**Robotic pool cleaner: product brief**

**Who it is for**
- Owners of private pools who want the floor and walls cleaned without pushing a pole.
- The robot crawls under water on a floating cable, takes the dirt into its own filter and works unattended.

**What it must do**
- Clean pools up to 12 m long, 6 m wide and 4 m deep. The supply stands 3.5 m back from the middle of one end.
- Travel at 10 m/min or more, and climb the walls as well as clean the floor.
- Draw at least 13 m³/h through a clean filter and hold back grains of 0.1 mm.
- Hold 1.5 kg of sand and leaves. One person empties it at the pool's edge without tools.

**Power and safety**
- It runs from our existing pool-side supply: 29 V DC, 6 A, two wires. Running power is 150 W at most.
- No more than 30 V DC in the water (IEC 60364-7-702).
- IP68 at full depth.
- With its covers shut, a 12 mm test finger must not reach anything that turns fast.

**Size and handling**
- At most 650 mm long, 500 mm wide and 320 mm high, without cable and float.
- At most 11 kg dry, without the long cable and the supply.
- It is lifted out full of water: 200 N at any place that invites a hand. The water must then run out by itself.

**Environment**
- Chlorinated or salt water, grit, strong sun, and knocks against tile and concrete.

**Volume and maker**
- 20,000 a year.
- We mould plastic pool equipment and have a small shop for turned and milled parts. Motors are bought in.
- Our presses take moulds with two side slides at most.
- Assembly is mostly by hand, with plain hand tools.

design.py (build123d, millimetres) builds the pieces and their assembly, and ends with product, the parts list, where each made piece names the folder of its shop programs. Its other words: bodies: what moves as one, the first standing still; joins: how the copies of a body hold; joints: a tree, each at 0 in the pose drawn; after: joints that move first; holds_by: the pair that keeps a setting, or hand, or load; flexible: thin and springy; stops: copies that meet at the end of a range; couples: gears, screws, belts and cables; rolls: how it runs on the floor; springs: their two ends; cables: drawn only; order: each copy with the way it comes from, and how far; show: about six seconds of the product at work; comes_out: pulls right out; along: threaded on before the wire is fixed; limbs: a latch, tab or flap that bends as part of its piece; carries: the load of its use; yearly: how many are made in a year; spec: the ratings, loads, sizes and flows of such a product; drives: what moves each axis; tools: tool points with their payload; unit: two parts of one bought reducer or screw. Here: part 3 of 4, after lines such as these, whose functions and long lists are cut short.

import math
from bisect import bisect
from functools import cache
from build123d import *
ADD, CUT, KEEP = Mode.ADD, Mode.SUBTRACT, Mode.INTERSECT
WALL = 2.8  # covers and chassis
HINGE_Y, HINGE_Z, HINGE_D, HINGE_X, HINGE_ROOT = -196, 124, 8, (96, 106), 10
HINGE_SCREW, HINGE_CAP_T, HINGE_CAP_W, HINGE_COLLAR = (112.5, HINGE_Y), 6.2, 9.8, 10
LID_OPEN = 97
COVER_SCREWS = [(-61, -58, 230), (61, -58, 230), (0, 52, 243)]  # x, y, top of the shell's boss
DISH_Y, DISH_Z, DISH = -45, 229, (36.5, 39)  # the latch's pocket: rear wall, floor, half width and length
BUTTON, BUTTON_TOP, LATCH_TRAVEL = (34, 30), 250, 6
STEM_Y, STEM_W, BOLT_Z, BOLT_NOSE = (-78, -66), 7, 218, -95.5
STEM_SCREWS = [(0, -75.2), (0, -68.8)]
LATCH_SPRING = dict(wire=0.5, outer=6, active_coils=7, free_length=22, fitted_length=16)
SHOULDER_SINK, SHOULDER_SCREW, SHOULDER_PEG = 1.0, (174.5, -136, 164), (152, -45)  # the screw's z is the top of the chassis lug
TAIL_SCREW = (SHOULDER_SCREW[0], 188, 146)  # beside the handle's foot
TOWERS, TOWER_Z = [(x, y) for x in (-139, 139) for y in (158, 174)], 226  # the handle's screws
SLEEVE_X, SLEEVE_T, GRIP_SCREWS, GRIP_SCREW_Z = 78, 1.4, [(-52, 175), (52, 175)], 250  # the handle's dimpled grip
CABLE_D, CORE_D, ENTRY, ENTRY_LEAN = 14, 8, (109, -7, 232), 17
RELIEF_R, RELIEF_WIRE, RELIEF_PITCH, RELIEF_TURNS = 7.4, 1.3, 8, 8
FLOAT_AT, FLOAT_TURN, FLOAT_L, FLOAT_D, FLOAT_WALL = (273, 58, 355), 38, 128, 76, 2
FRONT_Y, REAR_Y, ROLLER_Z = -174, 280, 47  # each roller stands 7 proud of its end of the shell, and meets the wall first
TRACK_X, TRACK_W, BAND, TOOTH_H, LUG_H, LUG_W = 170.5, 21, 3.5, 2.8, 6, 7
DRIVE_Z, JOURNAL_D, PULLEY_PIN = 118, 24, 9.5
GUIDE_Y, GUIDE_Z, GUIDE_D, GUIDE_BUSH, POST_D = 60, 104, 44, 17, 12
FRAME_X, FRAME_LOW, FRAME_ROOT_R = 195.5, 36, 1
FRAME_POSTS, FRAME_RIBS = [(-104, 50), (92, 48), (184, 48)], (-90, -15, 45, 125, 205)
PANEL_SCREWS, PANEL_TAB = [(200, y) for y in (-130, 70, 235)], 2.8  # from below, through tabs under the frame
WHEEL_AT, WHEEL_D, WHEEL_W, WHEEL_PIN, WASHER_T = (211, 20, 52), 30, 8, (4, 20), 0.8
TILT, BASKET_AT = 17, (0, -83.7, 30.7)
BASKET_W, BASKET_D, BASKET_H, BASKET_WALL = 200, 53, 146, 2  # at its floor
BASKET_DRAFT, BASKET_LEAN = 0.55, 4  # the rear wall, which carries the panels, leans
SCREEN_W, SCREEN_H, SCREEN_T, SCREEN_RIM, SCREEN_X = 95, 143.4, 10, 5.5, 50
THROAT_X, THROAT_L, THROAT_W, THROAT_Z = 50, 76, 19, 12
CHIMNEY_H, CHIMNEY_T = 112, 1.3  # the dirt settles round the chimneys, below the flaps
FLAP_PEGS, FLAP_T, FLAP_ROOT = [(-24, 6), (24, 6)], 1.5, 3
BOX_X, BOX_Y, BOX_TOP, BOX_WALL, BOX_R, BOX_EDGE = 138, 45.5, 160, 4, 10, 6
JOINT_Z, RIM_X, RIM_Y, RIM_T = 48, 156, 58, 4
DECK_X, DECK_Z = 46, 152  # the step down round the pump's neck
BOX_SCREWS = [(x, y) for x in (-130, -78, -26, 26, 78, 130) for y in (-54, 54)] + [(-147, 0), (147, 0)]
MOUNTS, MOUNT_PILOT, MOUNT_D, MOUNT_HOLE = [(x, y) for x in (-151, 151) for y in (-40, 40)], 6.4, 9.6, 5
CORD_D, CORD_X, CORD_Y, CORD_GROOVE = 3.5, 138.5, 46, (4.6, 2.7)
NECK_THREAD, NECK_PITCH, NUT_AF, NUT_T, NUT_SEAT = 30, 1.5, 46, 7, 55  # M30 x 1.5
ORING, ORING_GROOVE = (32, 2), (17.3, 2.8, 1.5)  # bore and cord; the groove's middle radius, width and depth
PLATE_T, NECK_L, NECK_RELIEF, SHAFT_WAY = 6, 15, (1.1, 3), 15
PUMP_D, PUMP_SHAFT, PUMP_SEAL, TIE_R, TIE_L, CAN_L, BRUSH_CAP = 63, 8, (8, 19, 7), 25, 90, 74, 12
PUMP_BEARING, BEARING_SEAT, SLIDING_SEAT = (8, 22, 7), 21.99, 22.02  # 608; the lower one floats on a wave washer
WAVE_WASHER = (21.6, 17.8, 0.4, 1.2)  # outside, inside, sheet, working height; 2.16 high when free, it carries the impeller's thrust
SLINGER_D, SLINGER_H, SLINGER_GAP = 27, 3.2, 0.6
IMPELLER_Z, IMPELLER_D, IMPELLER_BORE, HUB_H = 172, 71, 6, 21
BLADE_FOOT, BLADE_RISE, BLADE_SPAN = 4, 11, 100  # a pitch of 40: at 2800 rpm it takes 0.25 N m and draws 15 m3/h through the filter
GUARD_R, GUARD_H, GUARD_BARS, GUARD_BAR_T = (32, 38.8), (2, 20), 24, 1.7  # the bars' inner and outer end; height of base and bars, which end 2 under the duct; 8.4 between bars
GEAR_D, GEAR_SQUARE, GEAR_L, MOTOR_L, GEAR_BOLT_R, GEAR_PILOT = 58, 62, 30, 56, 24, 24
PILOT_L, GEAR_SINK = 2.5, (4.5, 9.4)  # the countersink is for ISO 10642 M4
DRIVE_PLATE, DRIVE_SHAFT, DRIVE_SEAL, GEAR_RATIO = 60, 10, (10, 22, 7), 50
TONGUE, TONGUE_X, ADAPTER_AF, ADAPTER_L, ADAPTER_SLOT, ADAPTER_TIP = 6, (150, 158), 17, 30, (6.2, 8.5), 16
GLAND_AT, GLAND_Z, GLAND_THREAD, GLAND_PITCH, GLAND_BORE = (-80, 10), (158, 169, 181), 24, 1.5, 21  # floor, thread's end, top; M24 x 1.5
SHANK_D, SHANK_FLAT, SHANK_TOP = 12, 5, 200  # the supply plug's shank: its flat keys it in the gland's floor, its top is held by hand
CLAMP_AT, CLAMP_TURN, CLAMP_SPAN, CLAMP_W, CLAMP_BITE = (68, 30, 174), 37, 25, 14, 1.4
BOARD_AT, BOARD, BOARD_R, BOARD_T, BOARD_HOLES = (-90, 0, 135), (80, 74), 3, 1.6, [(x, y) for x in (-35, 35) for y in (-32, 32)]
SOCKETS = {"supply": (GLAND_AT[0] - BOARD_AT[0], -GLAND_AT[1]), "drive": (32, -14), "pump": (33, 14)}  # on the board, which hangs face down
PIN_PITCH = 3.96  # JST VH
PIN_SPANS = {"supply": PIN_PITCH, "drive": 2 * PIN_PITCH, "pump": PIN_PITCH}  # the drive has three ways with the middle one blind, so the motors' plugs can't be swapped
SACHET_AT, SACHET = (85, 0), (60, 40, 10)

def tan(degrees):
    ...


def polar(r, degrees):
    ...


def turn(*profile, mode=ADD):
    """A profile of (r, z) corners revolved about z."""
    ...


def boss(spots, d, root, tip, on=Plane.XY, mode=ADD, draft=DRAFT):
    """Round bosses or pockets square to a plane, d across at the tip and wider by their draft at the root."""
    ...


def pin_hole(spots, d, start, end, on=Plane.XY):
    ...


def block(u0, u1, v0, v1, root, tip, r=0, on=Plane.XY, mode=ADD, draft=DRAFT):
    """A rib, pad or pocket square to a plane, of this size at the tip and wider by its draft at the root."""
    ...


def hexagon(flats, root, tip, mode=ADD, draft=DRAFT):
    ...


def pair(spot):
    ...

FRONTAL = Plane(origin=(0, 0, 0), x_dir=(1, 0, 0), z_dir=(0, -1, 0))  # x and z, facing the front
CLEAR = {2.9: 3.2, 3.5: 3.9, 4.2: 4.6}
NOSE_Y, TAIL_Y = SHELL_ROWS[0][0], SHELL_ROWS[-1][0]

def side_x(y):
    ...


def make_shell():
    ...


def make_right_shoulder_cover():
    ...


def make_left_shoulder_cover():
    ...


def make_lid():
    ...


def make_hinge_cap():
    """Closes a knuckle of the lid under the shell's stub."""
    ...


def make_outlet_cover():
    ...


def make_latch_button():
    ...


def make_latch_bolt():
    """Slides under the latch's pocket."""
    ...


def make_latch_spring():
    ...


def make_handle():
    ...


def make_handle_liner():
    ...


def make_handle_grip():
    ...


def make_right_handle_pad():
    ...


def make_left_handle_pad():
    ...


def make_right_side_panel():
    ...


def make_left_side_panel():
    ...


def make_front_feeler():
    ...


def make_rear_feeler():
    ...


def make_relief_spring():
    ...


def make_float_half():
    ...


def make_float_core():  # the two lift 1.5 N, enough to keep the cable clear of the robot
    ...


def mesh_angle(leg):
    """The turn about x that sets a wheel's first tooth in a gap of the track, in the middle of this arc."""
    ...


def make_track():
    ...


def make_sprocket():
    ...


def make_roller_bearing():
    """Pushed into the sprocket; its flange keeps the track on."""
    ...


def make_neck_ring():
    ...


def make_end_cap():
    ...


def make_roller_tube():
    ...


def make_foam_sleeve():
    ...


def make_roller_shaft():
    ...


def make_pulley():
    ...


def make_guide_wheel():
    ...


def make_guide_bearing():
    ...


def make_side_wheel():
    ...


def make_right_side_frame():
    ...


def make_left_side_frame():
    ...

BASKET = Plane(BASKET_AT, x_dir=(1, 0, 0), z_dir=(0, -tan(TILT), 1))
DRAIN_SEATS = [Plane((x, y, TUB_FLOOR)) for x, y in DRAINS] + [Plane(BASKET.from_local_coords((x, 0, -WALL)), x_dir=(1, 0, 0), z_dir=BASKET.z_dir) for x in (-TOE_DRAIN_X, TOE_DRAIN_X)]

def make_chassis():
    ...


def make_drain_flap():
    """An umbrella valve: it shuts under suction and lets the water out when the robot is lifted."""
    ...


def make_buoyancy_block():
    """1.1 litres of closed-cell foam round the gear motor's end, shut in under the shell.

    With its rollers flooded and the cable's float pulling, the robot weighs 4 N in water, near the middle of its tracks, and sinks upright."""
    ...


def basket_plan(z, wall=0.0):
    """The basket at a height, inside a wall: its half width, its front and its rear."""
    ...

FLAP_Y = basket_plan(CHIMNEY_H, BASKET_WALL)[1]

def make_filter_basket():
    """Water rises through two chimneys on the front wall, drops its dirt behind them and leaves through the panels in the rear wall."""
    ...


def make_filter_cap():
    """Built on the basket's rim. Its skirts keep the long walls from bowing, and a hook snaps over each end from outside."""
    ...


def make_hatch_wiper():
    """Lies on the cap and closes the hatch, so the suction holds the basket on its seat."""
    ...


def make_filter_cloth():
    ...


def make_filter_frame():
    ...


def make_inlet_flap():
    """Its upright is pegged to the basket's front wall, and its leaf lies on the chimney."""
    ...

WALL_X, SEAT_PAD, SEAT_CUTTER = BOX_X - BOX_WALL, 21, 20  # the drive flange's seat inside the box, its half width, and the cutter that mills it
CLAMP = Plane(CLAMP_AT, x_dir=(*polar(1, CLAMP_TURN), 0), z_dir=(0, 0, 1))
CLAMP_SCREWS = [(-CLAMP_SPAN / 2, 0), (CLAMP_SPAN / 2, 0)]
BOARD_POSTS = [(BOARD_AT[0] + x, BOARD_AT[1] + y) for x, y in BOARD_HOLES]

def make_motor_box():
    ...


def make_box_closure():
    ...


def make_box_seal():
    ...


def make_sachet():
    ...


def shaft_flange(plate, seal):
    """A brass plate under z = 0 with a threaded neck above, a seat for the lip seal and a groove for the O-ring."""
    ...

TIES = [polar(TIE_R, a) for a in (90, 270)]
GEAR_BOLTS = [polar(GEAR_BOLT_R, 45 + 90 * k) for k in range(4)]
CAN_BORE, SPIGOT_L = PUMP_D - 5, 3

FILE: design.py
def make_pump_flange():
    """The pump motor's front end bell."""
    outer, width = BEARING_SEAT, PUMP_BEARING[2]
    low = -PLATE_T - SPIGOT_L
    with BuildPart() as flange:
        shaft_flange(PUMP_D, PUMP_SEAL)
        turn((0, -PLATE_T), (0, low), (CAN_BORE / 2 - 0.55, low), (CAN_BORE / 2 - 0.05, low + 0.5), (CAN_BORE / 2 - 0.05, -PLATE_T))
        turn((0, low), (outer / 2 + 0.5, low), (outer / 2, low + 0.5), (outer / 2, low + width), (0, low + width), mode=CUT)
        pin_hole(TIES, 4, low, 0)  # M4
    return flange.part


def make_drive_flange():
    with BuildPart() as flange:
        shaft_flange(DRIVE_PLATE, DRIVE_SEAL)
        turn((0, -PLATE_T), (GEAR_PILOT / 2 + 0.5, -PLATE_T), (GEAR_PILOT / 2, -PLATE_T + 0.5), (GEAR_PILOT / 2, PILOT_L - PLATE_T), (0, PILOT_L - PLATE_T), mode=CUT)
        with Locations(*GEAR_BOLTS):
            CounterSinkHole(*(d / 2 for d in GEAR_SINK), PLATE_T + 1, 90)
    return flange.part


def make_flange_nut():
    with BuildPart() as nut:
        hexagon(NUT_AF, 0, NUT_T, draft=0)
        turn((0, 0), (30, 0), (30, NUT_T - 7 * tan(30)), (NUT_AF / 2, NUT_T), (0, NUT_T), mode=KEEP)
        Hole(NECK_THREAD / 2, 2 * NUT_T)
    return nut.part


def make_o_ring():
    with BuildPart() as ring:
        Torus(sum(ORING) / 2, ORING[1] / 2)
    return ring.part


def lip_seal(shaft, outer, w):
    r, h = shaft / 2, (outer - shaft) / 2
    case = [(0.93, 0), (1, 0.1), (1, 0.9), (0.93, 1), (0.76, 1), (0.72, 0.95), (0.72, 0.28)]
    lips = [(0.3, 0.28), (0.25, 0.42), (0.3, 0.56), (0.41, 0.66), (0.36, 0.88), (0.23, 0.95), (0, 0.72), (0.2, 0.28), (0, 0.1), (0, 0.04), (0.22, 0)]
    with BuildPart() as seal:
        turn(*[(r + a * h, b * w) for a, b in case], *[(r + a * w, b * w) for a, b in lips])
    return seal.part


def make_pump_seal():
    return lip_seal(*PUMP_SEAL)


def make_drive_seal():
    return lip_seal(*DRIVE_SEAL)


RACE_R = 6.25


def bearing_ring(inner, outer):
    with BuildPart() as ring:
        turn((inner, 0), (outer, 0), (outer, PUMP_BEARING[2]), (inner, PUMP_BEARING[2]))
    return ring.part


def make_bearing_inner_ring():
    return bearing_ring(PUMP_BEARING[0] / 2, RACE_R)


def make_bearing_outer_ring():
    return bearing_ring(RACE_R + 0.05, PUMP_BEARING[1] / 2)


def make_wave_washer():
    outer, inner, sheet, high = WAVE_WASHER
    rims = [Edge.make_spline([(*polar(d / 2, a), (high - sheet) / 2 * (1 + math.cos(math.radians(3 * a)))) for a in range(0, 360, 10)], periodic=True) for d in (inner, outer)]
    with BuildPart() as washer:
        extrude(Face.make_surface_from_curves(*rims), sheet, dir=(0, 0, 1))
    return washer.part


def make_slinger():
    """Turns just over the pump's seal, and throws grit clear of it."""
    r = PUMP_SHAFT / 2 - 0.04
    with BuildPart() as slinger:
        turn((r + 0.4, 0), (SLINGER_D / 2, 0), (SLINGER_D / 2 - 0.1, 1.4), (r + 2.2, 1.8), (r + 2, SLINGER_H), (r, SLINGER_H), (r, 0.4))
    return slinger.part


# The pump motor's parts are built in place, down from the brass flange.
PUMP_Z = DECK_Z - BOX_WALL
CAN_TOP = PUMP_Z - PLATE_T
CAN_LOW = CAN_TOP - CAN_L
CAP_LOW = CAN_LOW - BRUSH_CAP
WASHER_Z = CAP_LOW + 2
BEARINGS_Z = (WASHER_Z + WAVE_WASHER[3], CAN_TOP - SPIGOT_L)
SHAFT_TOP = IMPELLER_Z + 14
BRUSHES = [polar(PUMP_D / 2 + 6, a) for a in (150, 330)]


def make_pump_stator():
    """Steel can with two magnets, and the brush cap."""
    with BuildPart() as stator:
        turn((CAN_BORE / 2, CAN_TOP), (PUMP_D / 2, CAN_TOP), (PUMP_D / 2, CAP_LOW + 2), (PUMP_D / 2 - 2, CAP_LOW), (0, CAP_LOW), (0, CAP_LOW + 1), (8.5, CAP_LOW + 1), (8.5, WASHER_Z),
             (SLIDING_SEAT / 2, WASHER_Z), (SLIDING_SEAT / 2, CAN_LOW - 0.5), (SLIDING_SEAT / 2 + 0.5, CAN_LOW), (CAN_BORE / 2, CAN_LOW))
        with BuildSketch(Plane.XY.offset(CAN_LOW + 18)):
            Circle(CAN_BORE / 2 + 0.5)
            Circle(21.5, mode=CUT)
            Rectangle(14, PUMP_D, mode=CUT)
        extrude(amount=46)
        for way in (-1, 1):
            block(way * 16, way * (PUMP_D / 2 + 9), -5, 5, CAP_LOW + 2, CAN_LOW, on=Plane.XY.rotated((0, 0, 150)), draft=0)
        pin_hole(TIES, 4.4, CAP_LOW, CAN_LOW)
    return stator.part


def make_pump_armature():
    r, (low, high) = PUMP_SHAFT / 2, BEARINGS_Z
    with BuildPart() as armature:
        turn((0, low), (r, low), (r, low + 7), (5.5, low + 7), (5.5, CAN_LOW + 1), (9, CAN_LOW + 1), (9, CAN_LOW + 11), (17, CAN_LOW + 14), (18, CAN_LOW + 19), (21, CAN_LOW + 19),
             (21, CAN_LOW + 61), (18, CAN_LOW + 61), (16, CAN_LOW + 67), (5.5, high - 2), (5.5, high), (r, high), (r, IMPELLER_Z - 2.8), (r - 0.4, IMPELLER_Z - 2),
             (IMPELLER_BORE / 2, IMPELLER_Z - 2), (IMPELLER_BORE / 2, SHAFT_TOP), (0, SHAFT_TOP))
        with Locations((0, 0, CAN_LOW + 40)):
            with PolarLocations(20, 12):
                Box(4, 2, 42, mode=CUT)  # the slots of the lamination stack
        block(IMPELLER_BORE / 2 - 0.5, 5, -5, 5, IMPELLER_Z - 2, SHAFT_TOP, mode=CUT, draft=0)
        pin_hole([(0, 0)], 3, SHAFT_TOP - 10, SHAFT_TOP)  # M3
    return armature.part


def blade(start, end, inner, outer, above, below):
    """A left-hand helicoid between two angles and two radii. With below, down to that level."""
    sections = []
    for k in range(7):
        angle = start + (end - start) * k / 6
        z = BLADE_FOOT + BLADE_RISE * angle / BLADE_SPAN
        corners = [(inner, z + above[0]), (outer, z + above[1]), (outer, below or z - above[1]), (inner, below or z - above[0])]
        sections.append(Wire.make_polygon([(*polar(r, -angle), h) for r, h in corners]))
    return Solid.make_loft(sections)


@cache
def make_impeller():
    top = SHAFT_TOP - IMPELLER_Z
    with BuildPart() as impeller:
        turn((0, -2), (6.5, -2), (6.27, HUB_H), (4, HUB_H), (3.8, top + 2.8), (0, top + 2.8))
        with PolarLocations(0, 3):
            add(blade(0, BLADE_SPAN, 5.5, IMPELLER_D / 2, (1.8, 0.8), 0))
        with BuildSketch(Plane.XY.offset(-2)):
            Circle(IMPELLER_BORE / 2 + 0.16)
            with Locations((IMPELLER_BORE / 2 - 0.34, 0)):
                Rectangle(4, 8, align=(Align.MIN, Align.CENTER), mode=CUT)
        extrude(amount=top + 2.3, taper=0.52, mode=CUT)
        pin_hole([(0, 0)], 3.4, top, top + 4)
    return impeller.part


def make_impeller_guard():
    """Pressed over the pump's flange nut: its bars keep a finger from the impeller while the filter is out."""
    (inner, outer), (base, top) = GUARD_R, GUARD_H
    with BuildPart() as bar:
        block(inner, outer, -GUARD_BAR_T / 2, GUARD_BAR_T / 2, base - 1, top, draft=0.55)
    with BuildPart() as guard:
        boss([(0, 0)], 2 * outer + 0.4, 0, base)
        with PolarLocations(0, GUARD_BARS):
            add(bar.part)
        hexagon(NUT_AF - 0.04, -0.1, base + 0.1, CUT)
    return guard.part


# The gear motor's parts are built about z, down from the brass flange's seat at z = 0.
GEAR_FACE = -PLATE_T
MOTOR_FACE = GEAR_FACE - GEAR_L
MOTOR_END = MOTOR_FACE - MOTOR_L


def make_gear_motor_case():
    r = GEAR_D / 2
    with BuildPart() as case:
        turn((0, MOTOR_END), (r - 3, MOTOR_END), (r - 0.5, MOTOR_END + 2), (r - 0.5, MOTOR_FACE), (r, MOTOR_FACE), (r, GEAR_FACE), (GEAR_PILOT / 2 - 0.03, GEAR_FACE), (GEAR_PILOT / 2 - 0.03, GEAR_FACE + 2), (0, GEAR_FACE + 2))
        block(-GEAR_SQUARE / 2, GEAR_SQUARE / 2, -GEAR_SQUARE / 2, GEAR_SQUARE / 2, GEAR_FACE, GEAR_FACE - 6, 5, draft=0)
        turn((0, MOTOR_END + 2), (4.05, MOTOR_END + 2), (4.05, MOTOR_END + 8), (19.5, MOTOR_END + 8), (19.5, MOTOR_FACE - 5), (4.05, MOTOR_FACE - 5), (4.05, MOTOR_FACE + 8),
             (16.1, MOTOR_FACE + 8), (16.1, MOTOR_FACE + 16.2), (DRIVE_SHAFT / 2 + 0.03, MOTOR_FACE + 16.2), (DRIVE_SHAFT / 2 + 0.03, 0), (0, 0), mode=CUT)
        pin_hole(GEAR_BOLTS, 4, GEAR_FACE - 9, GEAR_FACE)  # M4
    return case.part


def make_gear_motor_armature():
    with BuildPart() as armature:
        turn((0, MOTOR_END + 2.1), (4, MOTOR_END + 2.1), (4, MOTOR_END + 8.2), (8, MOTOR_END + 8.2), (8, MOTOR_END + 16), (19, MOTOR_END + 20), (19, MOTOR_FACE - 9), (12, MOTOR_FACE - 5.2),
             (4, MOTOR_FACE - 5.2), (4, MOTOR_FACE + 7.9), (0, MOTOR_FACE + 7.9))
    return armature.part

def make_gear_motor_output():
    start, end = (x - WALL_X for x in TONGUE_X)
    with BuildPart() as output:
        turn((0, MOTOR_FACE + 8.1), (16, MOTOR_FACE + 8.1), (16, MOTOR_FACE + 16.1), (DRIVE_SHAFT / 2, MOTOR_FACE + 16.1), (DRIVE_SHAFT / 2, end - 0.8), (DRIVE_SHAFT / 2 - 0.8, end), (0, end))
        for way in (-1, 1):
            block(way * TONGUE / 2, way * 8, -8, 8, start - 0.3, end + 1, mode=CUT, draft=0)
    return output.part


def make_adapter():
    with BuildPart() as adapter:
        hexagon(ADAPTER_AF, 0, ADAPTER_L, draft=0)
        turn((0, 0), (ADAPTER_TIP / 2 + ADAPTER_L, 0), (ADAPTER_TIP / 2, ADAPTER_L), (0, ADAPTER_L), mode=KEEP)
        block(-ADAPTER_SLOT[0] / 2, ADAPTER_SLOT[0] / 2, -10, 10, 0, ADAPTER_SLOT[1], mode=CUT, draft=0)
    return adapter.part


def make_board():
    with BuildPart() as board:
        with BuildSketch():
            RectangleRounded(*BOARD, BOARD_R)
            with Locations(*BOARD_HOLES):
                Circle(3.2 / 2, mode=CUT)
            for name, spot in SOCKETS.items():
                with Locations(spot):
                    with GridLocations(PIN_SPANS[name], 0, 2, 1):
                        Circle(1.7 / 2, mode=CUT)
        extrude(amount=BOARD_T)
    return board.part


PLUG = (4, 6.4, 14)  # its length beyond the span of the pins, its width and its height


def socket_for(span):
    """A shrouded header with two pins, and a way for the plug's key."""
    x, y = (span + PLUG[0]) / 2, PLUG[1] / 2
    with BuildPart() as socket:
        block(-x - 1, x + 1, -y - 1, y + 2, 0, 11, draft=0)
        block(-x, x, -y, y, 3, 12, mode=CUT, draft=0)
        block(-1.1, 1.1, 0, y + 1.1, 3, 12, mode=CUT, draft=0)
        boss(pair((span / 2, 0)), 1.2, -3, 10, draft=0)
    return socket.part


def plug_for(span):
    x, y = (span + PLUG[0]) / 2, PLUG[1] / 2
    with BuildPart() as plug:
        block(-x, x, -y, y, 3, 3 + PLUG[2], draft=0)
        block(-1, 1, 0, y + 1, 3, 3 + PLUG[2], draft=0)
        pin_hole(pair((span / 2, 0)), 1.2, 2, 11)
    return plug.part


def make_socket():
    return socket_for(PIN_PITCH)


def make_plug():
    return plug_for(PIN_PITCH)


def make_drive_socket():
    return socket_for(PIN_SPANS["drive"])


def make_drive_plug():
    return plug_for(PIN_SPANS["drive"])


def make_supply_plug():
    """Moulded onto the cable's sheath. The shank's flat finds the gland's floor before the nose meets the socket, and ends in a stop."""
    r, floor, top = SHANK_D / 2, GLAND_Z[0] - BOARD_AT[2], SHANK_TOP - BOARD_AT[2]
    with BuildPart() as plug:
        add(make_plug())
        turn((0, 12), (r - 0.5, 12), (r, 12.5), (r, top - 1), (r - 1, top), (0, top))
        block(-r, r, -r - 1, -SHANK_FLAT, 11, floor, mode=CUT, draft=0)
    return plug.part


GLAND_SEAL_H, GLAND_WASHER_T, GLAND_WASHER_FLAT = 7, 2, 9.7  # the flat keeps the gate's scar off bore and seal


def make_gland_seal():
    r = GLAND_BORE / 2
    with BuildPart() as seal:
        turn((SHANK_D / 2 - 0.3, 0), (r - 0.4, 0), (r + 0.3, 1), (r + 0.3, GLAND_SEAL_H + 0.8), (SHANK_D / 2 - 0.3, GLAND_SEAL_H + 0.8))
    return seal.part


def make_gland_washer():
    with BuildPart() as washer:
        Cylinder(GLAND_BORE / 2 - 0.2, GLAND_WASHER_T, align=(Align.CENTER, Align.CENTER, Align.MIN))
        Hole(SHANK_D / 2 + 0.2, 5)
        split(bisect_by=Plane.YZ.offset(GLAND_WASHER_FLAT), keep=Keep.BOTTOM)
    return washer.part


NUT_NOSE, NUT_THREAD_END, NUT_L, NUT_HEAD = 4.5, 13.5, 17, 4.5


def make_gland_nut():
    r, top = GLAND_THREAD / 2, NUT_L + NUT_HEAD
    root = r - NECK_RELIEF[0]
    with BuildPart() as nut:
        turn((0, 0), (r - 2.1, 0), (r - 1.7, 0.5), (r - 1.7, NUT_NOSE - 1.7), (r, NUT_NOSE), (r, NUT_THREAD_END - 0.6), (root, NUT_THREAD_END), (root, NUT_L), (r + 3, NUT_L), (r + 2.95, top), (0, top))
        boss([(0, 0)], SHANK_D + 0.6, top + 0.1, -0.1, mode=CUT)
        boss([(0, 0)], SHANK_D + 4, top + 0.1, 2.5, mode=CUT)
        boss([polar(r - 0.5, 45 * k) for k in range(8)], 3.4, top + 0.1, NUT_L + 1.2, mode=CUT)  # for the pin key
    return nut.part


def make_cable_clamp():
    with BuildPart() as clamp:
        with BuildSketch(Plane.XY.offset(4)):
            SlotCenterToCenter(CLAMP_SPAN, 8)
        extrude(amount=2.5)
        boss([(0, 0)], CABLE_D + 5, -CLAMP_W, CLAMP_W, FRONTAL, draft=0)
        block(-20, 20, -CLAMP_W / 2, CLAMP_W / 2, 4, 12, mode=KEEP, draft=1)
        pin_hole([(0, 0)], CABLE_D - 2 * CLAMP_BITE, -CLAMP_W, CLAMP_W, FRONTAL)
        pin_hole(CLAMP_SCREWS, CLEAR[3.5], 3, 12)
    return clamp.part


RELIEF_WAY = Vector(tan(ENTRY_LEAN), 0, 1).normalized()
RELIEF_FOOT = Vector(ENTRY) - RELIEF_WAY * RELIEF_PITCH
FLOAT_WAY = Vector(*polar(1, FLOAT_TURN), 0)
JACKET_END = CLAMP.origin + CLAMP.y_dir * 16


def cable_path():
    """The first length of the 18 m cable, from the clamp to just past the float."""
    clamped, foot, top = CLAMP.origin - CLAMP.y_dir * CLAMP_W / 2, RELIEF_FOOT - RELIEF_WAY * 8, RELIEF_FOOT + RELIEF_WAY * (RELIEF_PITCH * RELIEF_TURNS + 1)
    near, far = (Vector(FLOAT_AT) + FLOAT_WAY * along for along in (-FLOAT_L / 2 - 1, FLOAT_L / 2 + 60))
    with BuildLine() as path:
        Line(JACKET_END, clamped)
        Bezier(clamped, clamped - CLAMP.y_dir * 24, foot - RELIEF_WAY * 28, foot)
        Line(foot, top)
        Bezier(top, top + RELIEF_WAY * 42, near - FLOAT_WAY * 48, near)
        Line(near, far)
    return path.wire()


def make_floating_cable():
    """The foamed jacket, which is bonded to the sheath of the cores; they run on to the plug."""
    with BuildPart() as cable:
        with BuildSketch(Plane(JACKET_END, z_dir=CLAMP.y_dir)):
            Circle(CABLE_D / 2)
            Circle(CORE_D / 2, mode=CUT)
        sweep(path=cable_path())
    return cable.part


# ======== Standard parts ========

def cross_recess(d, top):
    for way in (0, 90):
        block(-0.25 * d, 0.25 * d, -0.08 * d, 0.08 * d, top + 0.1, top - 0.45 * d, on=Plane.XY.rotated((0, 0, way)), mode=CUT, draft=8)


@cache
def pan_screw(d, length, head, high, point):
    with BuildPart() as screw:
        turn((0, -length), (d / 2 - point / 2, -length), (d / 2, point - length), (d / 2, 0), (head / 2, 0), (head / 2, 0.55 * high), (0.33 * head, high), (0, high))
        cross_recess(d, high)
    return screw.part


def make_tapping_screw(d, length):
    return pan_screw(d, length, 1.9 * d, 0.83 * d, 0.8 * d)


def make_machine_screw(d, length):  # ISO 7045
    return pan_screw(d, length, *{3: (5.6, 2.4), 4: (8, 3.1)}[d], 0.4)


def make_countersunk_screw():  # ISO 10642 M4 x 12
    with BuildPart() as screw:
        turn((0, -12), (1.6, -12), (2, -11.6), (2, -2.48), (4.48, 0), (0, 0))
        hexagon(2.5, 0, -1.5, CUT, 0)
    return screw.part


def make_wheel_pin():  # ISO 2338
    with BuildPart() as pin:
        Cylinder(WHEEL_PIN[0] / 2, WHEEL_PIN[1], align=(Align.CENTER, Align.CENTER, Align.MIN))
        chamfer(pin.edges().filter_by(GeomType.CIRCLE), 0.3)
    return pin.part


def make_washer():  # ISO 7089 M4
    with BuildPart() as washer:
        turn((2.15, 0), (4.5, 0), (4.5, WASHER_T), (2.15, WASHER_T))
    return washer.part


# ======== Assembly ========

def aim(point, way=(0, 0, 1), x_dir=None):
    return Plane(point, x_dir=x_dir, z_dir=way).location


def outward(side, y, z, spin=0.0, x=0.0):
    """On an axis across the robot, its own z toward that side."""
    return aim((x, y, z), (side, 0, 0), (0, *polar(1, spin)))


UP, DOWN, RIGHT, LEFT, FORE, AFT = (0, 0, 1), (0, 0, -1), (1, 0, 0), (-1, 0, 0), (0, -1, 0), (0, 1, 0)
SIDES = (1, -1)
ROLLERS = [(FRONT_Y, ROLLER_Z, mesh_angle(9)), (REAR_Y, ROLLER_Z, mesh_angle(1))]
ROLLER_ENDS = [outward(side, *roller) for roller in ROLLERS for side in SIDES]
GUIDES = [(side, y) for side in SIDES for y in (-GUIDE_Y, GUIDE_Y)]
PULLEY_SPIN = mesh_angle(5)
GEAR_SEAT, PUMP_SEAT = outward(1, 0, DRIVE_Z, x=WALL_X), Location((0, 0, PUMP_Z))
BOARD_PLACE = aim(BOARD_AT, DOWN, RIGHT)
SOCKET_PLACES = [BOARD_PLACE * Location((*SOCKETS["supply"], 0), (180, 0, 0)), *(BOARD_PLACE * Location((*SOCKETS[k], BOARD_T)) for k in ("drive", "pump"))]
SCREENS = [BASKET.location * Location((x, basket_plan(BASKET_WALL, BASKET_WALL)[2], BASKET_WALL), (90 - BASKET_LEAN, 0, 0)) * Location((0, SCREEN_H / 2 + 0.1, 0)) for x in (-SCREEN_X, SCREEN_X)]
FLOAT_HALVES = [Location(FLOAT_AT, (0, 0, FLOAT_TURN)) * Rotation(turn_over, 0, 0) for turn_over in (0, 180)]

if __name__ == "__main__":
    shell, chassis, track, sprocket, pulley = make_shell(), make_chassis(), make_track(), make_sprocket(), make_pulley()
    end_cap, roller_bearing, neck_ring, guide_wheel, guide_bearing = make_end_cap(), make_roller_bearing(), make_neck_ring(), make_guide_wheel(), make_guide_bearing()
    filter_frame, filter_cloth, socket, plug = make_filter_frame(), make_filter_cloth(), make_socket(), make_plug()
    assembly = Compound(children=[
        Location() * chassis,  # Chassis-1
        Location() * shell,  # Shell-1
        Location() * make_right_shoulder_cover(),  # Right shoulder cover-1
        Location() * make_left_shoulder_cover(),  # Left shoulder cover-1
        Location() * make_lid(),  # Lid-1
        *[aim((side * sum(HINGE_X) / 2, HINGE_Y, HINGE_Z), UP, (side, 0, 0)) * make_hinge_cap() for side in SIDES],  # Hinge cap
        Location() * make_outlet_cover(),  # Outlet cover-1
        Location() * make_latch_button(),  # Latch button-1
        Location() * make_latch_bolt(),  # Latch bolt-1
        aim((0, DISH_Y - 3, BOLT_Z + 5.1), FORE) * make_latch_spring(),  # Latch spring-1
        Location() * make_handle(),  # Handle-1
        Location() * make_handle_liner(),  # Handle liner-1
        Location() * make_handle_grip(),  # Handle grip-1
        Location() * make_right_handle_pad(),  # Right handle pad-1
        Location() * make_left_handle_pad(),  # Left handle pad-1
        Location() * make_right_side_panel(),  # Right side panel-1
        Location() * make_left_side_panel(),  # Left side panel-1
        Location() * make_right_side_frame(),  # Right side frame-1
        Location() * make_left_side_frame(),  # Left side frame-1
        Location((-side_x(NOSE_Y + 30), NOSE_Y, 0)) * make_front_feeler(),  # Front feeler-1
        Location((-side_x(TAIL_Y - 30), TAIL_Y, 0)) * make_rear_feeler(),  # Rear feeler-1
        aim(WHEEL_AT, AFT) * make_side_wheel(),  # Side wheel-1
        aim(Vector(WHEEL_AT) + Vector(FORE) * WHEEL_PIN[1] / 2, AFT) * make_wheel_pin(),  # Wheel pin-1
        *[aim(Vector(WHEEL_AT) + Vector(way) * (WHEEL_W / 2 + 0.1), way) * make_washer() for way in (FORE, AFT)],  # Wheel washer
        *[outward(1, *roller) * make_foam_sleeve() for roller in ROLLERS],  # Foam sleeve
        *[outward(1, *roller) * make_roller_tube() for roller in ROLLERS],  # Roller tube
        *[outward(1, *roller) * make_roller_shaft() for roller in ROLLERS],  # Roller shaft
        *[place * end_cap for place in ROLLER_ENDS],  # End cap
        *[place * neck_ring for place in ROLLER_ENDS],  # Neck ring
        *[place * sprocket for place in ROLLER_ENDS],  # Sprocket
        *[place * roller_bearing for place in ROLLER_ENDS],  # Roller bearing
        *[Plane.YZ.offset(x).location * track for x in (TRACK_X, -TRACK_X - TRACK_W)],  # Track
        *[outward(side, 0, DRIVE_Z, PULLEY_SPIN) * pulley for side in SIDES],  # Pulley
        *[outward(side, y, GUIDE_Z) * guide_wheel for side, y in GUIDES],  # Guide wheel
        *[outward(side, y, GUIDE_Z) * guide_bearing for side, y in GUIDES],  # Guide bearing
        *[seat.location * make_drain_flap() for seat in DRAIN_SEATS],  # Drain flap
        Location() * make_buoyancy_block(),  # Buoyancy block-1
        BASKET.location * make_filter_basket(),  # Filter basket-1
        BASKET.location * Location((0, 0, BASKET_H)) * make_filter_cap(),  # Filter cap-1
        BASKET.location * Location((0, 0, BASKET_H + 2)) * make_hatch_wiper(),  # Hatch wiper-1
        *[place * filter_frame for place in SCREENS],  # Filter frame
        *[place * filter_cloth for place in SCREENS],  # Filter cloth
        *[BASKET.location * Location((side * THROAT_X, FLAP_Y, CHIMNEY_H)) * make_inlet_flap() for side in SIDES],  # Inlet flap
        Location() * make_motor_box(),  # Motor box-1
        Location() * make_box_closure(),  # Box closure-1
        Location((0, 0, JOINT_Z - CORD_GROOVE[1] / 2)) * make_box_seal(),  # Box seal-1
        Location((*SACHET_AT, JOINT_Z)) * make_sachet(),  # Desiccant sachet-1
        PUMP_SEAT * make_pump_flange(),  # Pump flange-1
        GEAR_SEAT * make_drive_flange(),  # Drive flange-1
        *[seat * Location((0, 0, BOX_WALL)) * make_flange_nut() for seat in (PUMP_SEAT, GEAR_SEAT)],  # Flange nut
        *[seat * Location((0, 0, -ORING_GROOVE[2] / 2)) * make_o_ring() for seat in (PUMP_SEAT, GEAR_SEAT)],  # Flange O-ring
        PUMP_SEAT * Location((0, 0, NECK_L - PUMP_SEAL[2] - 0.5)) * make_pump_seal(),  # Pump shaft seal-1
        GEAR_SEAT * Location((0, 0, NECK_L - DRIVE_SEAL[2] - 0.5)) * make_drive_seal(),  # Drive shaft seal-1
        *[Location((0, 0, z)) * make_bearing_inner_ring() for z in BEARINGS_Z],  # Bearing inner ring
        *[Location((0, 0, z)) * make_bearing_outer_ring() for z in BEARINGS_Z],  # Bearing outer ring
        Location((0, 0, WASHER_Z)) * make_wave_washer(),  # Wave washer-1
        Location() * make_pump_stator(),  # Pump stator-1
        Location() * make_pump_armature(),  # Pump armature-1
        Location((0, 0, DECK_Z)) * make_impeller_guard(),  # Impeller guard-1
        PUMP_SEAT * Location((0, 0, NECK_L + SLINGER_GAP)) * make_slinger(),  # Slinger-1
        Location((0, 0, IMPELLER_Z)) * make_impeller(),  # Impeller-1
        GEAR_SEAT * make_gear_motor_case(),  # Gear motor case-1
        GEAR_SEAT * make_gear_motor_armature(),  # Gear motor armature-1
        outward(1, 0, DRIVE_Z, PULLEY_SPIN, WALL_X) * make_gear_motor_output(),  # Gear motor output-1
        outward(1, 0, DRIVE_Z, PULLEY_SPIN, TONGUE_X[0]) * make_adapter(),  # Hexagon adapter-1
        BOARD_PLACE * make_board(),  # Control board-1
        SOCKET_PLACES[0] * socket,  # Supply socket-1
        SOCKET_PLACES[1] * make_drive_socket(),  # Drive socket-1
        SOCKET_PLACES[2] * socket,  # Pump socket-1
        SOCKET_PLACES[0] * make_supply_plug(),  # Supply plug-1
        SOCKET_PLACES[1] * make_drive_plug(),  # Drive plug-1
        SOCKET_PLACES[2] * plug,  # Motor plug-1
        Location((*GLAND_AT, GLAND_Z[0])) * make_gland_seal(),  # Gland seal-1
        Location((*GLAND_AT, GLAND_Z[0] + GLAND_SEAL_H)) * make_gland_washer(),  # Gland washer-1
        Location((*GLAND_AT, GLAND_Z[0] + GLAND_SEAL_H + GLAND_WASHER_T)) * make_gland_nut(),  # Gland nut-1
        CLAMP.location * make_cable_clamp(),  # Cable clamp-1
        Location() * make_floating_cable(),  # Floating cable-1
        aim(RELIEF_FOOT, RELIEF_WAY) * make_relief_spring(),  # Relief spring-1
        *[place * make_float_half() for place in FLOAT_HALVES],  # Float half
        *[place * make_float_core() for place in FLOAT_HALVES],  # Float core
        *[aim((x, y, SHOULDER_SCREW[2] + 4.4)) * make_tapping_screw(4.2, 16) for x, y in pair(SHOULDER_SCREW)],  # Shell screw
        *[aim((x, y, TAIL_SCREW[2] + 2.4)) * make_tapping_screw(4.2, 16) for x, y in pair(TAIL_SCREW)],  # Shell screw
        *[aim((x, y, JOINT_Z + RIM_T)) * make_tapping_screw(4.2, 19) for x, y in MOUNTS],  # Mounting screw
        *[aim((side * (FRAME_X + WALL), y, z), (side, 0, 0)) * make_tapping_screw(4.2, 19) for side in SIDES for y, z in FRAME_POSTS],  # Frame screw
        *[aim((side * x, y, FRAME_LOW - PANEL_TAB), DOWN) * make_tapping_screw(3.5, 13) for side in SIDES for x, y in PANEL_SCREWS],  # Panel screw
        *[aim((x, y, z + 2.4)) * make_tapping_screw(3.5, 16) for x, y, z in COVER_SCREWS],  # Cover screw
        *[aim((x, y, TOWER_Z - 2.5), DOWN) * make_tapping_screw(3.5, 16) for x, y in TOWERS],  # Handle screw
        *[aim((x, y, GRIP_SCREW_Z + 1.8)) * make_tapping_screw(3.5, 13) for x, y in GRIP_SCREWS],  # Grip screw
        *[aim((x, y, HINGE_Z - HINGE_CAP_T), DOWN) * make_tapping_screw(3.5, 25) for x, y in pair(HINGE_SCREW)[::-1]],  # Hinge screw
        *[aim((x, y, BOLT_Z), DOWN) * make_tapping_screw(2.9, 9.5) for x, y in STEM_SCREWS],  # Latch screw
        *[aim((x, y, JOINT_Z - RIM_T), DOWN) * make_tapping_screw(3.5, 16) for x, y in BOX_SCREWS],  # Box screw
        *[aim((x, y, BOARD_AT[2] - BOARD_T), DOWN) * make_tapping_screw(2.9, 9.5) for x, y in BOARD_POSTS],  # Board screw
        *[CLAMP.location * Location((x, y, 6.5)) * make_tapping_screw(3.5, 13) for x, y in CLAMP_SCREWS],  # Clamp screw
        *[aim((x, y, CAP_LOW), DOWN) * make_machine_screw(4, TIE_L) for x, y in TIES],  # Tie screw
        *[GEAR_SEAT * Location((x, y, -0.22)) * make_countersunk_screw() for x, y in GEAR_BOLTS],  # Gearhead screw
        Location((0, 0, SHAFT_TOP + 2.8)) * make_machine_screw(3, 10),  # Impeller screw-1
    ])


BLUE, GREY, PALE, DARK, CREAM, BLACK = "#1f72d6 plastic", "#94adb6 plastic", "#cfcfcb plastic", "#47474a plastic", "#e6e0c4 plastic", "#1c1c1e plastic"
POM, STAINLESS = "acetal (POM)", "stainless steel"
PUMP_MOTOR = "brushed DC motor kit 63 mm, 24 V 75 W, 2800 rpm, 0.25 N m, stainless shaft"
GEAR_MOTOR = "brushed DC motor 58 mm, 24 V 30 W, with planetary gearbox 50:1, 66 rpm, 3.5 N m"


def made(name, material, finish, **more):
    return {name: {"folder": name.lower().replace(" ", "_"), "material": material, "finish": finish, **more}}


def screws(size, *names):
    return {name: {"bought": size, "finish": STAINLESS} for name in names}


def thread(male, d, pitch, start, end):
    return {"male": male, "d": d, "pitch": pitch, "from": start, "to": end}


def copies(name, *numbers):
    return [f"{name}-{k}" for k in numbers]


def put(names, way=None, travel=40, **more):
    return {"put": names if isinstance(names, list) else [names], **({"from": way, "travel": travel} if way else {}), **more}


def hinge(name, at, axis, **more):
    return {"name": name, "type": "hinge", "on": "frame", "moves": name, "at": at, "axis": axis, **more}


def roller_body(k):
    return [f"Foam sleeve-{k}", f"Roller tube-{k}", *(copy for name in ("End cap", "Sprocket", "Roller bearing") for copy in copies(name, 2 * k - 1, 2 * k))]


def roller_steps(k):
    steps = [put(f"Roller tube-{k}"), put(f"Foam sleeve-{k}", RIGHT, 320)]
    for end, way in ((2 * k - 1, RIGHT), (2 * k, LEFT)):
        steps += [put(f"End cap-{end}", way, 25), put(f"Neck ring-{end}", way, 10), put(f"Sprocket-{end}", way, 30), put(f"Roller bearing-{end}", way, 20)]
    return steps + [put(f"Roller shaft-{k}", RIGHT, 410)]


def lead(finish, d, *points):
    return {"d": d, "finish": finish, "through": [["frame", list(point), list(way)] for point, way in points]}


def plug_end(k, pole):
    return (SOCKET_PLACES[k] * Location((pole * list(PIN_SPANS.values())[k] / 2, 0, 3 + PLUG[2]))).position


MOTOR_REAR, CABLE_PATH = WALL_X + MOTOR_END, cable_path()

product = {
    "name": "Robotic pool cleaner",
    "yearly": 20000,
    "pieces": {
        **made("Shell", "ASA", BLUE), **made("Right shoulder cover", "ASA", BLUE), **made("Left shoulder cover", "ASA", BLUE),
        **made("Lid", "ASA", GREY), **made("Hinge cap", POM, DARK), **made("Outlet cover", "ASA", GREY),
        **made("Latch button", "ASA", DARK), **made("Latch bolt", POM, DARK), **made("Latch spring", "stainless steel 316", STAINLESS),
        **made("Handle", "ASA", GREY), **made("Handle liner", "ASA", GREY), **made("Handle grip", "ASA", GREY),
        **made("Right handle pad", "TPE", DARK), **made("Left handle pad", "TPE", DARK),
        **made("Right side panel", "ASA", GREY), **made("Left side panel", "ASA", GREY),
        **made("Right side frame", "ABS", DARK), **made("Left side frame", "ABS", DARK),
        **made("Front feeler", "rubber EPDM", "#47474a rubber"), **made("Rear feeler", "rubber EPDM", "#47474a rubber"),
        **made("Side wheel", POM, BLACK), **made("Chassis", "ABS", CREAM),
        **made("Foam sleeve", "foam", "white plastic"),  # PVA foam
        **made("Roller tube", "PVC", PALE), **made("Roller shaft", "stainless steel 316", STAINLESS),
        **made("End cap", "PP", DARK), **made("Neck ring", "PA6", DARK), **made("Sprocket", POM, PALE), **made("Roller bearing", POM, "white plastic"),
        **made("Track", "TPU", "#c4c4c0 rubber"),  # polyether grade of 50 Shore D, 100 MPa: the rated 115 N stretch it 1.6%
        **made("Pulley", POM, PALE), **made("Guide wheel", "PA6", "white plastic"), **made("Guide bearing", POM, "white plastic"),
        **made("Drain flap", "rubber EPDM", "black rubber"),
        **made("Buoyancy block", "foam", "white plastic"),  # expanded polystyrene of 50 kg/m3
        **made("Filter basket", "PP", PALE), **made("Filter cap", "PP", PALE), **made("Filter frame", "PP", BLUE), **made("Inlet flap", "rubber EPDM", "black rubber"),
        **made("Hatch wiper", "rubber EPDM", "black rubber"), **made("Slinger", POM, "white plastic"),
        **made("Motor box", "PP-GF30", BLACK, threads=[thread(False, GLAND_THREAD, GLAND_PITCH, (*GLAND_AT, GLAND_Z[2]), (*GLAND_AT, GLAND_Z[1]))]),
        **made("Box closure", "PP-GF30", BLACK),
        **made("Pump flange", "brass C360", "brass", threads=[thread(True, NECK_THREAD, NECK_PITCH, (0, 0, NECK_L), (0, 0, 3)), *(thread(False, 4, 0.7, (*tie, -PLATE_T - SPIGOT_L), (*tie, 0)) for tie in TIES)]),
        **made("Drive flange", "brass C360", "brass", threads=[thread(True, NECK_THREAD, NECK_PITCH, (0, 0, NECK_L), (0, 0, 3))]),
        **made("Flange nut", "brass C360", "brass", threads=[thread(False, NECK_THREAD, NECK_PITCH, (0, 0, NUT_T), (0, 0, 0))]),
        **made("Impeller", "PP-GF30", "#f0d020 plastic"), **made("Impeller guard", "PP-GF30", BLACK), **made("Hexagon adapter", "stainless steel 316", STAINLESS),
        **made("Control board", "FR4", "green plastic"),
        **made("Gland seal", "rubber EPDM", "black rubber"), **made("Gland washer", "PA6", CREAM),
        **made("Gland nut", "PA6", CREAM, threads=[thread(True, GLAND_THREAD, GLAND_PITCH, (0, 0, NUT_NOSE), (0, 0, NUT_THREAD_END - 0.6))]),
        **made("Cable clamp", "PA6", "#f0d020 plastic"), **made("Relief spring", "stainless steel 316", STAINLESS),
        **made("Float half", "PP", "#2c5aa8 plastic"), **made("Float core", "foam", "white plastic"),
        "Pump stator": {"bought": PUMP_MOTOR, "finish": "#55565c paint", "material": "steel", "grams": 720},
        "Pump armature": {"bought": PUMP_MOTOR, "finish": "copper", "material": "steel", "grams": 480, "threads": [thread(False, 3, 0.5, (0, 0, SHAFT_TOP), (0, 0, SHAFT_TOP - 10))]},
        "Gear motor case": {"bought": GEAR_MOTOR, "finish": "zinc steel", "material": "steel", "grams": 820,
                            "threads": [thread(False, 4, 0.7, (x, y, GEAR_FACE), (x, y, GEAR_FACE - 9)) for x, y in GEAR_BOLTS]},
        "Gear motor armature": {"bought": GEAR_MOTOR, "finish": "copper", "material": "steel", "grams": 260},
        "Gear motor output": {"bought": GEAR_MOTOR, "finish": STAINLESS, "material": STAINLESS, "grams": 80},
        "Bearing inner ring": {"bought": "BEARING 608"}, "Bearing outer ring": {"bought": "BEARING 608"},
        "Wave washer": {"bought": "wave spring washer for bearing 608, 21.6 x 17.8 x 0.4, 80 N", "material": "spring steel", "finish": "bright steel", "grams": 0.369, "flexible": True},
        "Pump shaft seal": {"bought": "rotary shaft seal 8 x 19 x 7, type AS, nbr, stainless spring", "material": "rubber", "finish": "black rubber", "grams": 3.5},
        "Drive shaft seal": {"bought": "rotary shaft seal 10 x 22 x 7, type AS, nbr, stainless spring", "material": "rubber", "finish": "black rubber", "grams": 4.6},
        "Flange O-ring": {"bought": "ORING 32x2"},
        "Box seal": {"bought": "O-ring 225 x 3.5, NBR", "material": "rubber NBR", "finish": "black rubber", "grams": 9},
        "Floating cable": {"bought": "floating cable, 2 cores of 1.5 mm2, 14 mm foamed jacket bonded to its sheath, 60 V", "material": "rubber", "finish": "#4f8fe0 rubber", "grams": 62},
        "Tie screw": {"bought": "motor tie bolt M4 x 90, cross head, A4 stainless", "material": "stainless steel 316", "finish": STAINLESS, "grams": 9.5, "threads": [thread(True, 4, 0.7, (0, 0, -TIE_L), (0, 0, 20 - TIE_L))]},
        "Desiccant sachet": {"bought": "silica gel sachet 20 g", "material": "paper", "finish": "#d9b98a paint", "grams": 20},
        "Filter cloth": {"bought": "pleated polyester filter cloth, 70 micron", "material": "fabric", "finish": "white fabric", "grams": 11},
        **{name: {"bought": "shrouded header, 2 poles, 3.96 mm, 10 A", "material": "PA6", "finish": "white plastic", "grams": 1} for name in ("Supply socket", "Pump socket")},
        "Drive socket": {"bought": "shrouded header, 3 ways with the middle pin left out, 3.96 mm, 10 A", "material": "PA6", "finish": "white plastic", "grams": 1.3},
        "Drive plug": {"bought": "keyed crimp plug, 3 ways with the middle one blind, 3.96 mm, 10 A", "material": "PA6", "finish": "white plastic", "grams": 1.9},
        "Supply plug": {"bought": "keyed plug with a moulded-on 12 mm shank, 2 poles, 3.96 mm, 10 A", "material": "PVC", "finish": "#d8261c plastic", "grams": 8},
        "Motor plug": {"bought": "keyed crimp plug, 2 poles, 3.96 mm, 10 A", "material": "PA6", "finish": "white plastic", "grams": 1.5},
        **screws("ISO2338 4x20", "Wheel pin"), **screws("ISO7089 M4", "Wheel washer"),
        **screws("TAPPING 4.2x16", "Shell screw"), **screws("TAPPING 4.2x19", "Mounting screw", "Frame screw"),
        **screws("TAPPING 3.5x16", "Cover screw", "Handle screw", "Box screw"), **screws("TAPPING 3.5x25", "Hinge screw"), **screws("TAPPING 3.5x13", "Panel screw", "Grip screw", "Clamp screw"),
        **screws("TAPPING 2.9x9.5", "Latch screw", "Board screw"),
        **screws("ISO10642 M4x12", "Gearhead screw"), **screws("ISO7045 M3x10", "Impeller screw"),
    },
    "bodies": {
        "frame": ["Chassis-1"],
        "drive": ["Gear motor output-1", "Hexagon adapter-1", "Pulley-1"],
        "drive armature": ["Gear motor armature-1"],
        "idle pulley": ["Pulley-2"],
        **{f"guide wheel {k}": [f"Guide wheel-{k}"] for k in (1, 2, 3, 4)},
        "front roller": roller_body(1),
        "rear roller": roller_body(2),
        "impeller": ["Pump armature-1", "Slinger-1", "Impeller-1", "Impeller screw-1", *copies("Bearing inner ring", 1, 2)],
        "side wheel": ["Side wheel-1"],
        "lid": ["Lid-1", *copies("Hinge cap", 1, 2), *copies("Hinge screw", 1, 2)],
        "latch": ["Latch button-1", "Latch bolt-1", *copies("Latch screw", 1, 2)],
        "filter": ["Filter basket-1", "Filter cap-1", "Hatch wiper-1", *copies("Filter frame", 1, 2), *copies("Filter cloth", 1, 2), *copies("Inlet flap", 1, 2)],
    },
    "joins": [
        # The flange nuts, the tie bolts and the impeller's screw are set with thread-locking compound, which is not listed
        # The presses in the rollers and on the guide posts only hold for fitting: hexagons and ribs carry the torque, and the side frames shut them in.
        *[[f"{a}-{k}", f"{b}-{k}", "press"] for k in (1, 2, 3, 4) for a, b in (("Sprocket", "End cap"), ("Roller bearing", "Sprocket"))],
        *[[f"End cap-{k}", f"Roller tube-{(k + 1) // 2}", "press"] for k in (1, 2, 3, 4)],
        *[[f"Foam sleeve-{k}", f"Roller tube-{k}", "press"] for k in (1, 2)],
        *[[f"Neck ring-{k}", "Chassis-1", "snap"] for k in (1, 2, 3, 4)],
        *[[f"Guide bearing-{k}", "Chassis-1", "press"] for k in (1, 2, 3, 4)],
        *[[f"Drain flap-{k}", "Chassis-1", "snap"] for k in (1, 2, 3, 4)],
        ["Buoyancy block-1", "Chassis-1", "press"],
        *[[f"Inlet flap-{k}", "Filter basket-1", "snap"] for k in (1, 2)],
        *[[f"Filter frame-{k}", f"Filter cloth-{k}", "overmould"] for k in (1, 2)],
        ["Filter cap-1", "Filter basket-1", "snap"], ["Hatch wiper-1", "Filter cap-1", "snap"],
        *[[f"{side} handle pad-1", "Handle-1", "snap"] for side in ("Right", "Left")],
        *[[f"{end} feeler-1", "Left side panel-1", "snap"] for end in ("Front", "Rear")],
        *[[f"Bearing inner ring-{k}", "Pump armature-1", "press"] for k in (1, 2)],
        ["Bearing outer ring-2", "Pump flange-1", "press"], ["Slinger-1", "Pump armature-1", "press"],
        ["Impeller guard-1", "Flange nut-1", "press"],  # the outlet's duct keeps it from rising
        ["Pump shaft seal-1", "Pump flange-1", "press"], ["Drive shaft seal-1", "Drive flange-1", "press"],
        *[[f"{name} socket-1", "Control board-1", "solder"] for name in ("Supply", "Drive", "Pump")],
        ["Supply plug-1", "Supply socket-1", "press"], ["Drive plug-1", "Drive socket-1", "press"], ["Motor plug-1", "Pump socket-1", "press"],  # held by their sprung contacts
        ["Desiccant sachet-1", "Box closure-1", "press"],
        ["Float half-1", "Float half-2", "weld"],  # ultrasonic, located by four pins; the rim's weld ridge is left off
        ["Float half-1", "Floating cable-1", "clamp"], ["Relief spring-1", "Floating cable-1", "press"], ["Cable clamp-1", "Floating cable-1", "clamp"],
    ],
    "joints": [
        hinge("drive", (TRACK_X, 0, DRIVE_Z), RIGHT),
        hinge("drive armature", (WALL_X + MOTOR_FACE, 0, DRIVE_Z), RIGHT),
        hinge("idle pulley", (-TRACK_X, 0, DRIVE_Z), RIGHT),
        *[hinge(f"guide wheel {k + 1}", (side * TRACK_X, y, GUIDE_Z), RIGHT) for k, (side, y) in enumerate(GUIDES)],
        hinge("front roller", (0, FRONT_Y, ROLLER_Z), RIGHT),
        hinge("rear roller", (0, REAR_Y, ROLLER_Z), RIGHT),
        hinge("impeller", (0, 0, PUMP_Z), UP),  # anticlockwise from above: the left-hand blades lift the water, and their drag tightens the screw
        hinge("side wheel", WHEEL_AT, AFT),
        {"name": "latch", "type": "slide", "on": "frame", "moves": "latch", "at": (0, sum(STEM_Y) / 2, DISH_Z), "axis": AFT, "range": [0, LATCH_TRAVEL]},
        hinge("lid", (0, HINGE_Y, HINGE_Z), RIGHT, range=[0, LID_OPEN], after={"latch": LATCH_TRAVEL}, holds_by="hand"),  # open, its weight keeps it on its stop
        {"name": "filter", "type": "slide", "on": "frame", "moves": "filter", "at": BASKET_AT, "axis": BASKET.z_dir, "range": [0, 210], "comes_out": True, "holds_by": "hand",
         "after": {"latch": LATCH_TRAVEL, "lid": LID_OPEN}},
    ],
    "stops": [
        {"joint": "latch", "at": 0, "between": ["Latch button-1", "Outlet cover-1"]}, {"joint": "latch", "at": LATCH_TRAVEL, "between": ["Latch button-1", "Outlet cover-1"]},
        {"joint": "lid", "at": 0, "between": ["Lid-1", "Shell-1"]}, {"joint": "lid", "at": LID_OPEN, "between": ["Lid-1", "Shell-1"]},
        {"joint": "filter", "at": 0, "between": ["Filter basket-1", "Chassis-1"]},
    ],
    "couples": [
        {"follows": "drive armature", "drive": "drive", "ratio": GEAR_RATIO, "between": ["Gear motor armature-1", "Gear motor output-1"], "unit": True},
        {"follows": "front roller", "drive": "drive", "between": ["Sprocket-1", "Pulley-1"], "belt": "Track-1"},
        {"follows": "rear roller", "drive": "drive", "between": ["Sprocket-3", "Pulley-1"], "belt": "Track-1"},
        {"follows": "idle pulley", "drive": "rear roller", "between": ["Pulley-2", "Sprocket-4"], "belt": "Track-2"},
        # The guide wheels run on the tracks' backs; no track is crossed
        *[{"follows": f"guide wheel {k}", "drive": "drive", "between": [f"Guide wheel-{k}", "Pulley-1"], "belt": "Track-1", "crossed": True} for k in (1, 2)],
        *[{"follows": f"guide wheel {k}", "drive": "front roller", "between": [f"Guide wheel-{k}", "Sprocket-2"], "belt": "Track-2", "crossed": True} for k in (3, 4)],
    ],
    # One motor, so no steering: it takes a new heading at each wall, where the feelers catch one side and the side wheel lets the other slip.
    "rolls": {"along": FORE, "wheels": [["front roller", "Foam sleeve-1"], ["rear roller", "Foam sleeve-2"]], "driven_by": "front roller"},
    "limbs": [{"name": f"inlet flap {k}", "of": f"Inlet flap-{k}", "box": [[-THROAT_L, FLAP_ROOT, -0.1], [THROAT_L, 2 * THROAT_W, FLAP_T + 0.1]],
               "at": BASKET.from_local_coords((side * THROAT_X, FLAP_Y + FLAP_ROOT, CHIMNEY_H + FLAP_T / 2)), "axis": RIGHT, "range": [0, 60]} for k, side in enumerate(SIDES, 1)],

    "springs": [{"copy": "Latch spring-1", "from": ["frame", (0, DISH_Y - 3, BOLT_Z + 5.1)], "to": ["latch", (0, DISH_Y - 3 - LATCH_SPRING["fitted_length"], BOLT_Z + 5.1)]}],
    "drives": [
        {"joint": "drive", "by": ["Gear motor case-1", "Gear motor output-1"], "rated": 3.5, "peak": 7.5, "speed": 396, "brake": False},
        {"joint": "impeller", "by": ["Pump stator-1", "Pump armature-1"], "rated": 0.25, "peak": 0.35, "speed": 16800, "brake": False},
    ],
    "tools": [{"on": "Filter basket-1", "at": BASKET.origin + BASKET.z_dir * BASKET_H / 2, "payload_kg": 1.5}],
    # Rails: 29 V, 6 A from the pool-side supply (174 W, with the on/off switch, which cuts both motors) by the floating cable to J1 and the 6.3 A fuse;
    # 5 V, 20 mA (U1) for the controller; 3.3 V, 1 mA (U4) for the tilt sensor and the shunt's amplifier, which sit on the board.
    # Drive motor: bridge U3, 1.6 A running, limited to 3.2 A, by J2 and its red and black leads. Pump motor: switch Q1 with diode D2, 4 A running, held to 5.5 A, by J3 and its two leads; it is slowed when both motors together pass 5.7 A.
    # Both run on PWM at 24 V, and each has a shunt that the controller reads for stall, a full filter and dry running, the pump's through amplifier U7. There is no brake, encoder or fan.
    "cables": [
        lead("#26306e rubber", CORE_D, *[(CABLE_PATH @ (k / 24), -(CABLE_PATH % (k / 24))) for k in range(24, -1, -1)], ((0, 76, 194), (-1, 0, 0.45)), ((-62, 32, 226), (-0.6, -0.8, 0)),
             ((*GLAND_AT, SHANK_TOP), DOWN)),
        lead("red rubber", 2, (plug_end(1, -1), DOWN), ((-25, 37, 90), RIGHT), ((10, 37, 96), RIGHT), ((MOTOR_REAR, 18, DRIVE_Z - 14), RIGHT)),
        lead("black rubber", 2, (plug_end(1, 1), DOWN), ((-25, 37, 98), RIGHT), ((10, 37, 116), (1, 0, 0.5)), ((MOTOR_REAR, 20, DRIVE_Z + 10), RIGHT)),
        lead("red rubber", 2, (plug_end(2, -1), DOWN), ((*BRUSHES[0], CAN_LOW), DOWN)),
        lead("black rubber", 2, (plug_end(2, 1), DOWN), ((-25, -37, 88), RIGHT), ((12, -37, 84), RIGHT), ((*BRUSHES[1], CAN_LOW), DOWN)),
    ],
    "order": [
        {"group": "gear motor", "steps": [
            put("Drive flange-1"), put(["Gear motor case-1", "Gear motor armature-1", "Gear motor output-1"], LEFT, 45), put(copies("Gearhead screw", 1, 2, 3, 4), RIGHT, 25),
            put("Drive shaft seal-1", RIGHT, 25), put("Flange O-ring-2", RIGHT, 30)]},
        {"group": "armature", "steps": [put("Pump armature-1"), put(["Bearing inner ring-1", "Bearing outer ring-1"], DOWN, 15)]},
        {"group": "stator", "steps": [put("Pump stator-1"), put("Wave washer-1", UP, 90)]},
        {"group": "pump motor", "steps": [  # the upper bearing is pressed in by its outer ring, and its inner ring is backed through the neck as the shaft goes in
            put("Pump flange-1"), put(["Bearing inner ring-2", "Bearing outer ring-2"], DOWN, 15), put("@armature", DOWN, 55), put("@stator", DOWN, 95), put(copies("Tie screw", 1, 2), DOWN, 95),
            put("Pump shaft seal-1", UP, 40), put("Flange O-ring-1", UP, 45)]},
        {"group": "board", "steps": [put("Control board-1"), put("Supply socket-1", UP, 15), put(["Drive socket-1", "Pump socket-1"], DOWN, 15)]},
        {"group": "closure", "steps": [put("Box closure-1"), put("Box seal-1", UP, 15), put("Desiccant sachet-1", UP, 15)]},
        {"group": "motor unit", "steps": [
            put("Motor box-1"), put("@gear motor", path=[(-26, 0, 0), (0, 0, -110)]), put("Flange nut-2", RIGHT, 25), put("@pump motor", DOWN, 145), put("Flange nut-1", UP, 40),
            put("@board", DOWN, 100), put(copies("Board screw", 1, 2, 3, 4), DOWN, 100), put(["Drive plug-1", "Motor plug-1"], DOWN, 85),
            put("@closure", DOWN, 20), put(copies("Box screw", *range(1, len(BOX_SCREWS) + 1)), DOWN, 25), put("Impeller guard-1", UP, 35), put("Slinger-1", UP, 30), put("Impeller-1", UP, 25), put("Impeller screw-1", UP, 20)]},
        {"group": "front roller", "steps": roller_steps(1)},
        {"group": "rear roller", "steps": roller_steps(2)},
        {"group": "side wheel", "steps": [put("Wheel pin-1"), put("Side wheel-1", AFT, 20), put("Wheel washer-1", FORE, 10), put("Wheel washer-2", AFT, 10)]},
        {"group": "left side", "steps": [put("Left side panel-1"), put(["Front feeler-1", "Rear feeler-1"], LEFT, 25)]},
        *[{"group": f"panel {k}", "steps": [put(f"Filter cloth-{k}"), put(f"Filter frame-{k}", BASKET.y_dir, 15)]} for k in (1, 2)],  # joined in the mould
        {"group": "cap", "steps": [put("Filter cap-1"), put("Hatch wiper-1", BASKET.z_dir, 45)]},
        {"group": "filter", "steps": [
            put("Filter basket-1"), put(copies("Inlet flap", 1, 2), path=[BASKET.y_dir * 6, BASKET.z_dir * 40]), *[put(f"@panel {k}", Plane(SCREENS[0]).y_dir, 150) for k in (1, 2)], put("@cap", BASKET.z_dir, 25)]},
        {"group": "handle", "steps": [
            put("Handle-1"), put("Handle liner-1", DOWN, 70), put("Handle grip-1", UP, 30), put(copies("Grip screw", 1, 2), UP, 25), put(["Right handle pad-1", "Left handle pad-1"], UP, 30)]},
        {"group": "top", "steps": [
            put("Shell-1"), put("@handle", UP, 65), put(copies("Handle screw", 1, 2, 3, 4), DOWN, 190), put("Lid-1", UP, 130), put(copies("Hinge cap", 1, 2), DOWN, 80), put(copies("Hinge screw", 1, 2), DOWN, 90)]},
        {"group": "outlet", "steps": [
            put("Outlet cover-1"), put("Latch button-1", UP, 40), put("Latch spring-1", DOWN, 55), put("Latch bolt-1", DOWN, 55), put(copies("Latch screw", 1, 2), DOWN, 55)]},
        *[{"group": f"float {k}", "steps": [put(f"Float half-{k}"), put(f"Float core-{k}", way, 40)]} for k, way in ((1, DOWN), (2, UP))],
        put("Chassis-1"), put(copies("Drain flap", 1, 2), DOWN, 25), put(copies("Drain flap", 3, 4), -BASKET.z_dir, 25),
        put("@motor unit", UP, 200), put(copies("Mounting screw", 1, 2, 3, 4), UP, 210),
        put("@front roller", FORE, 70), put("@rear roller", AFT, 70),
        put("Hexagon adapter-1", RIGHT, 55), put("Pulley-1", RIGHT, 45), put("Pulley-2", LEFT, 45),
        put(copies("Guide bearing", 1, 2), RIGHT), put(copies("Guide bearing", 3, 4), LEFT), put(copies("Guide wheel", 1, 2), RIGHT), put(copies("Guide wheel", 3, 4), LEFT),
        put("Track-1", in_place="wound"), put("Track-2", in_place="wound"),  # endless, and stretched over the wheels; moulded in their running shape and not as a ring
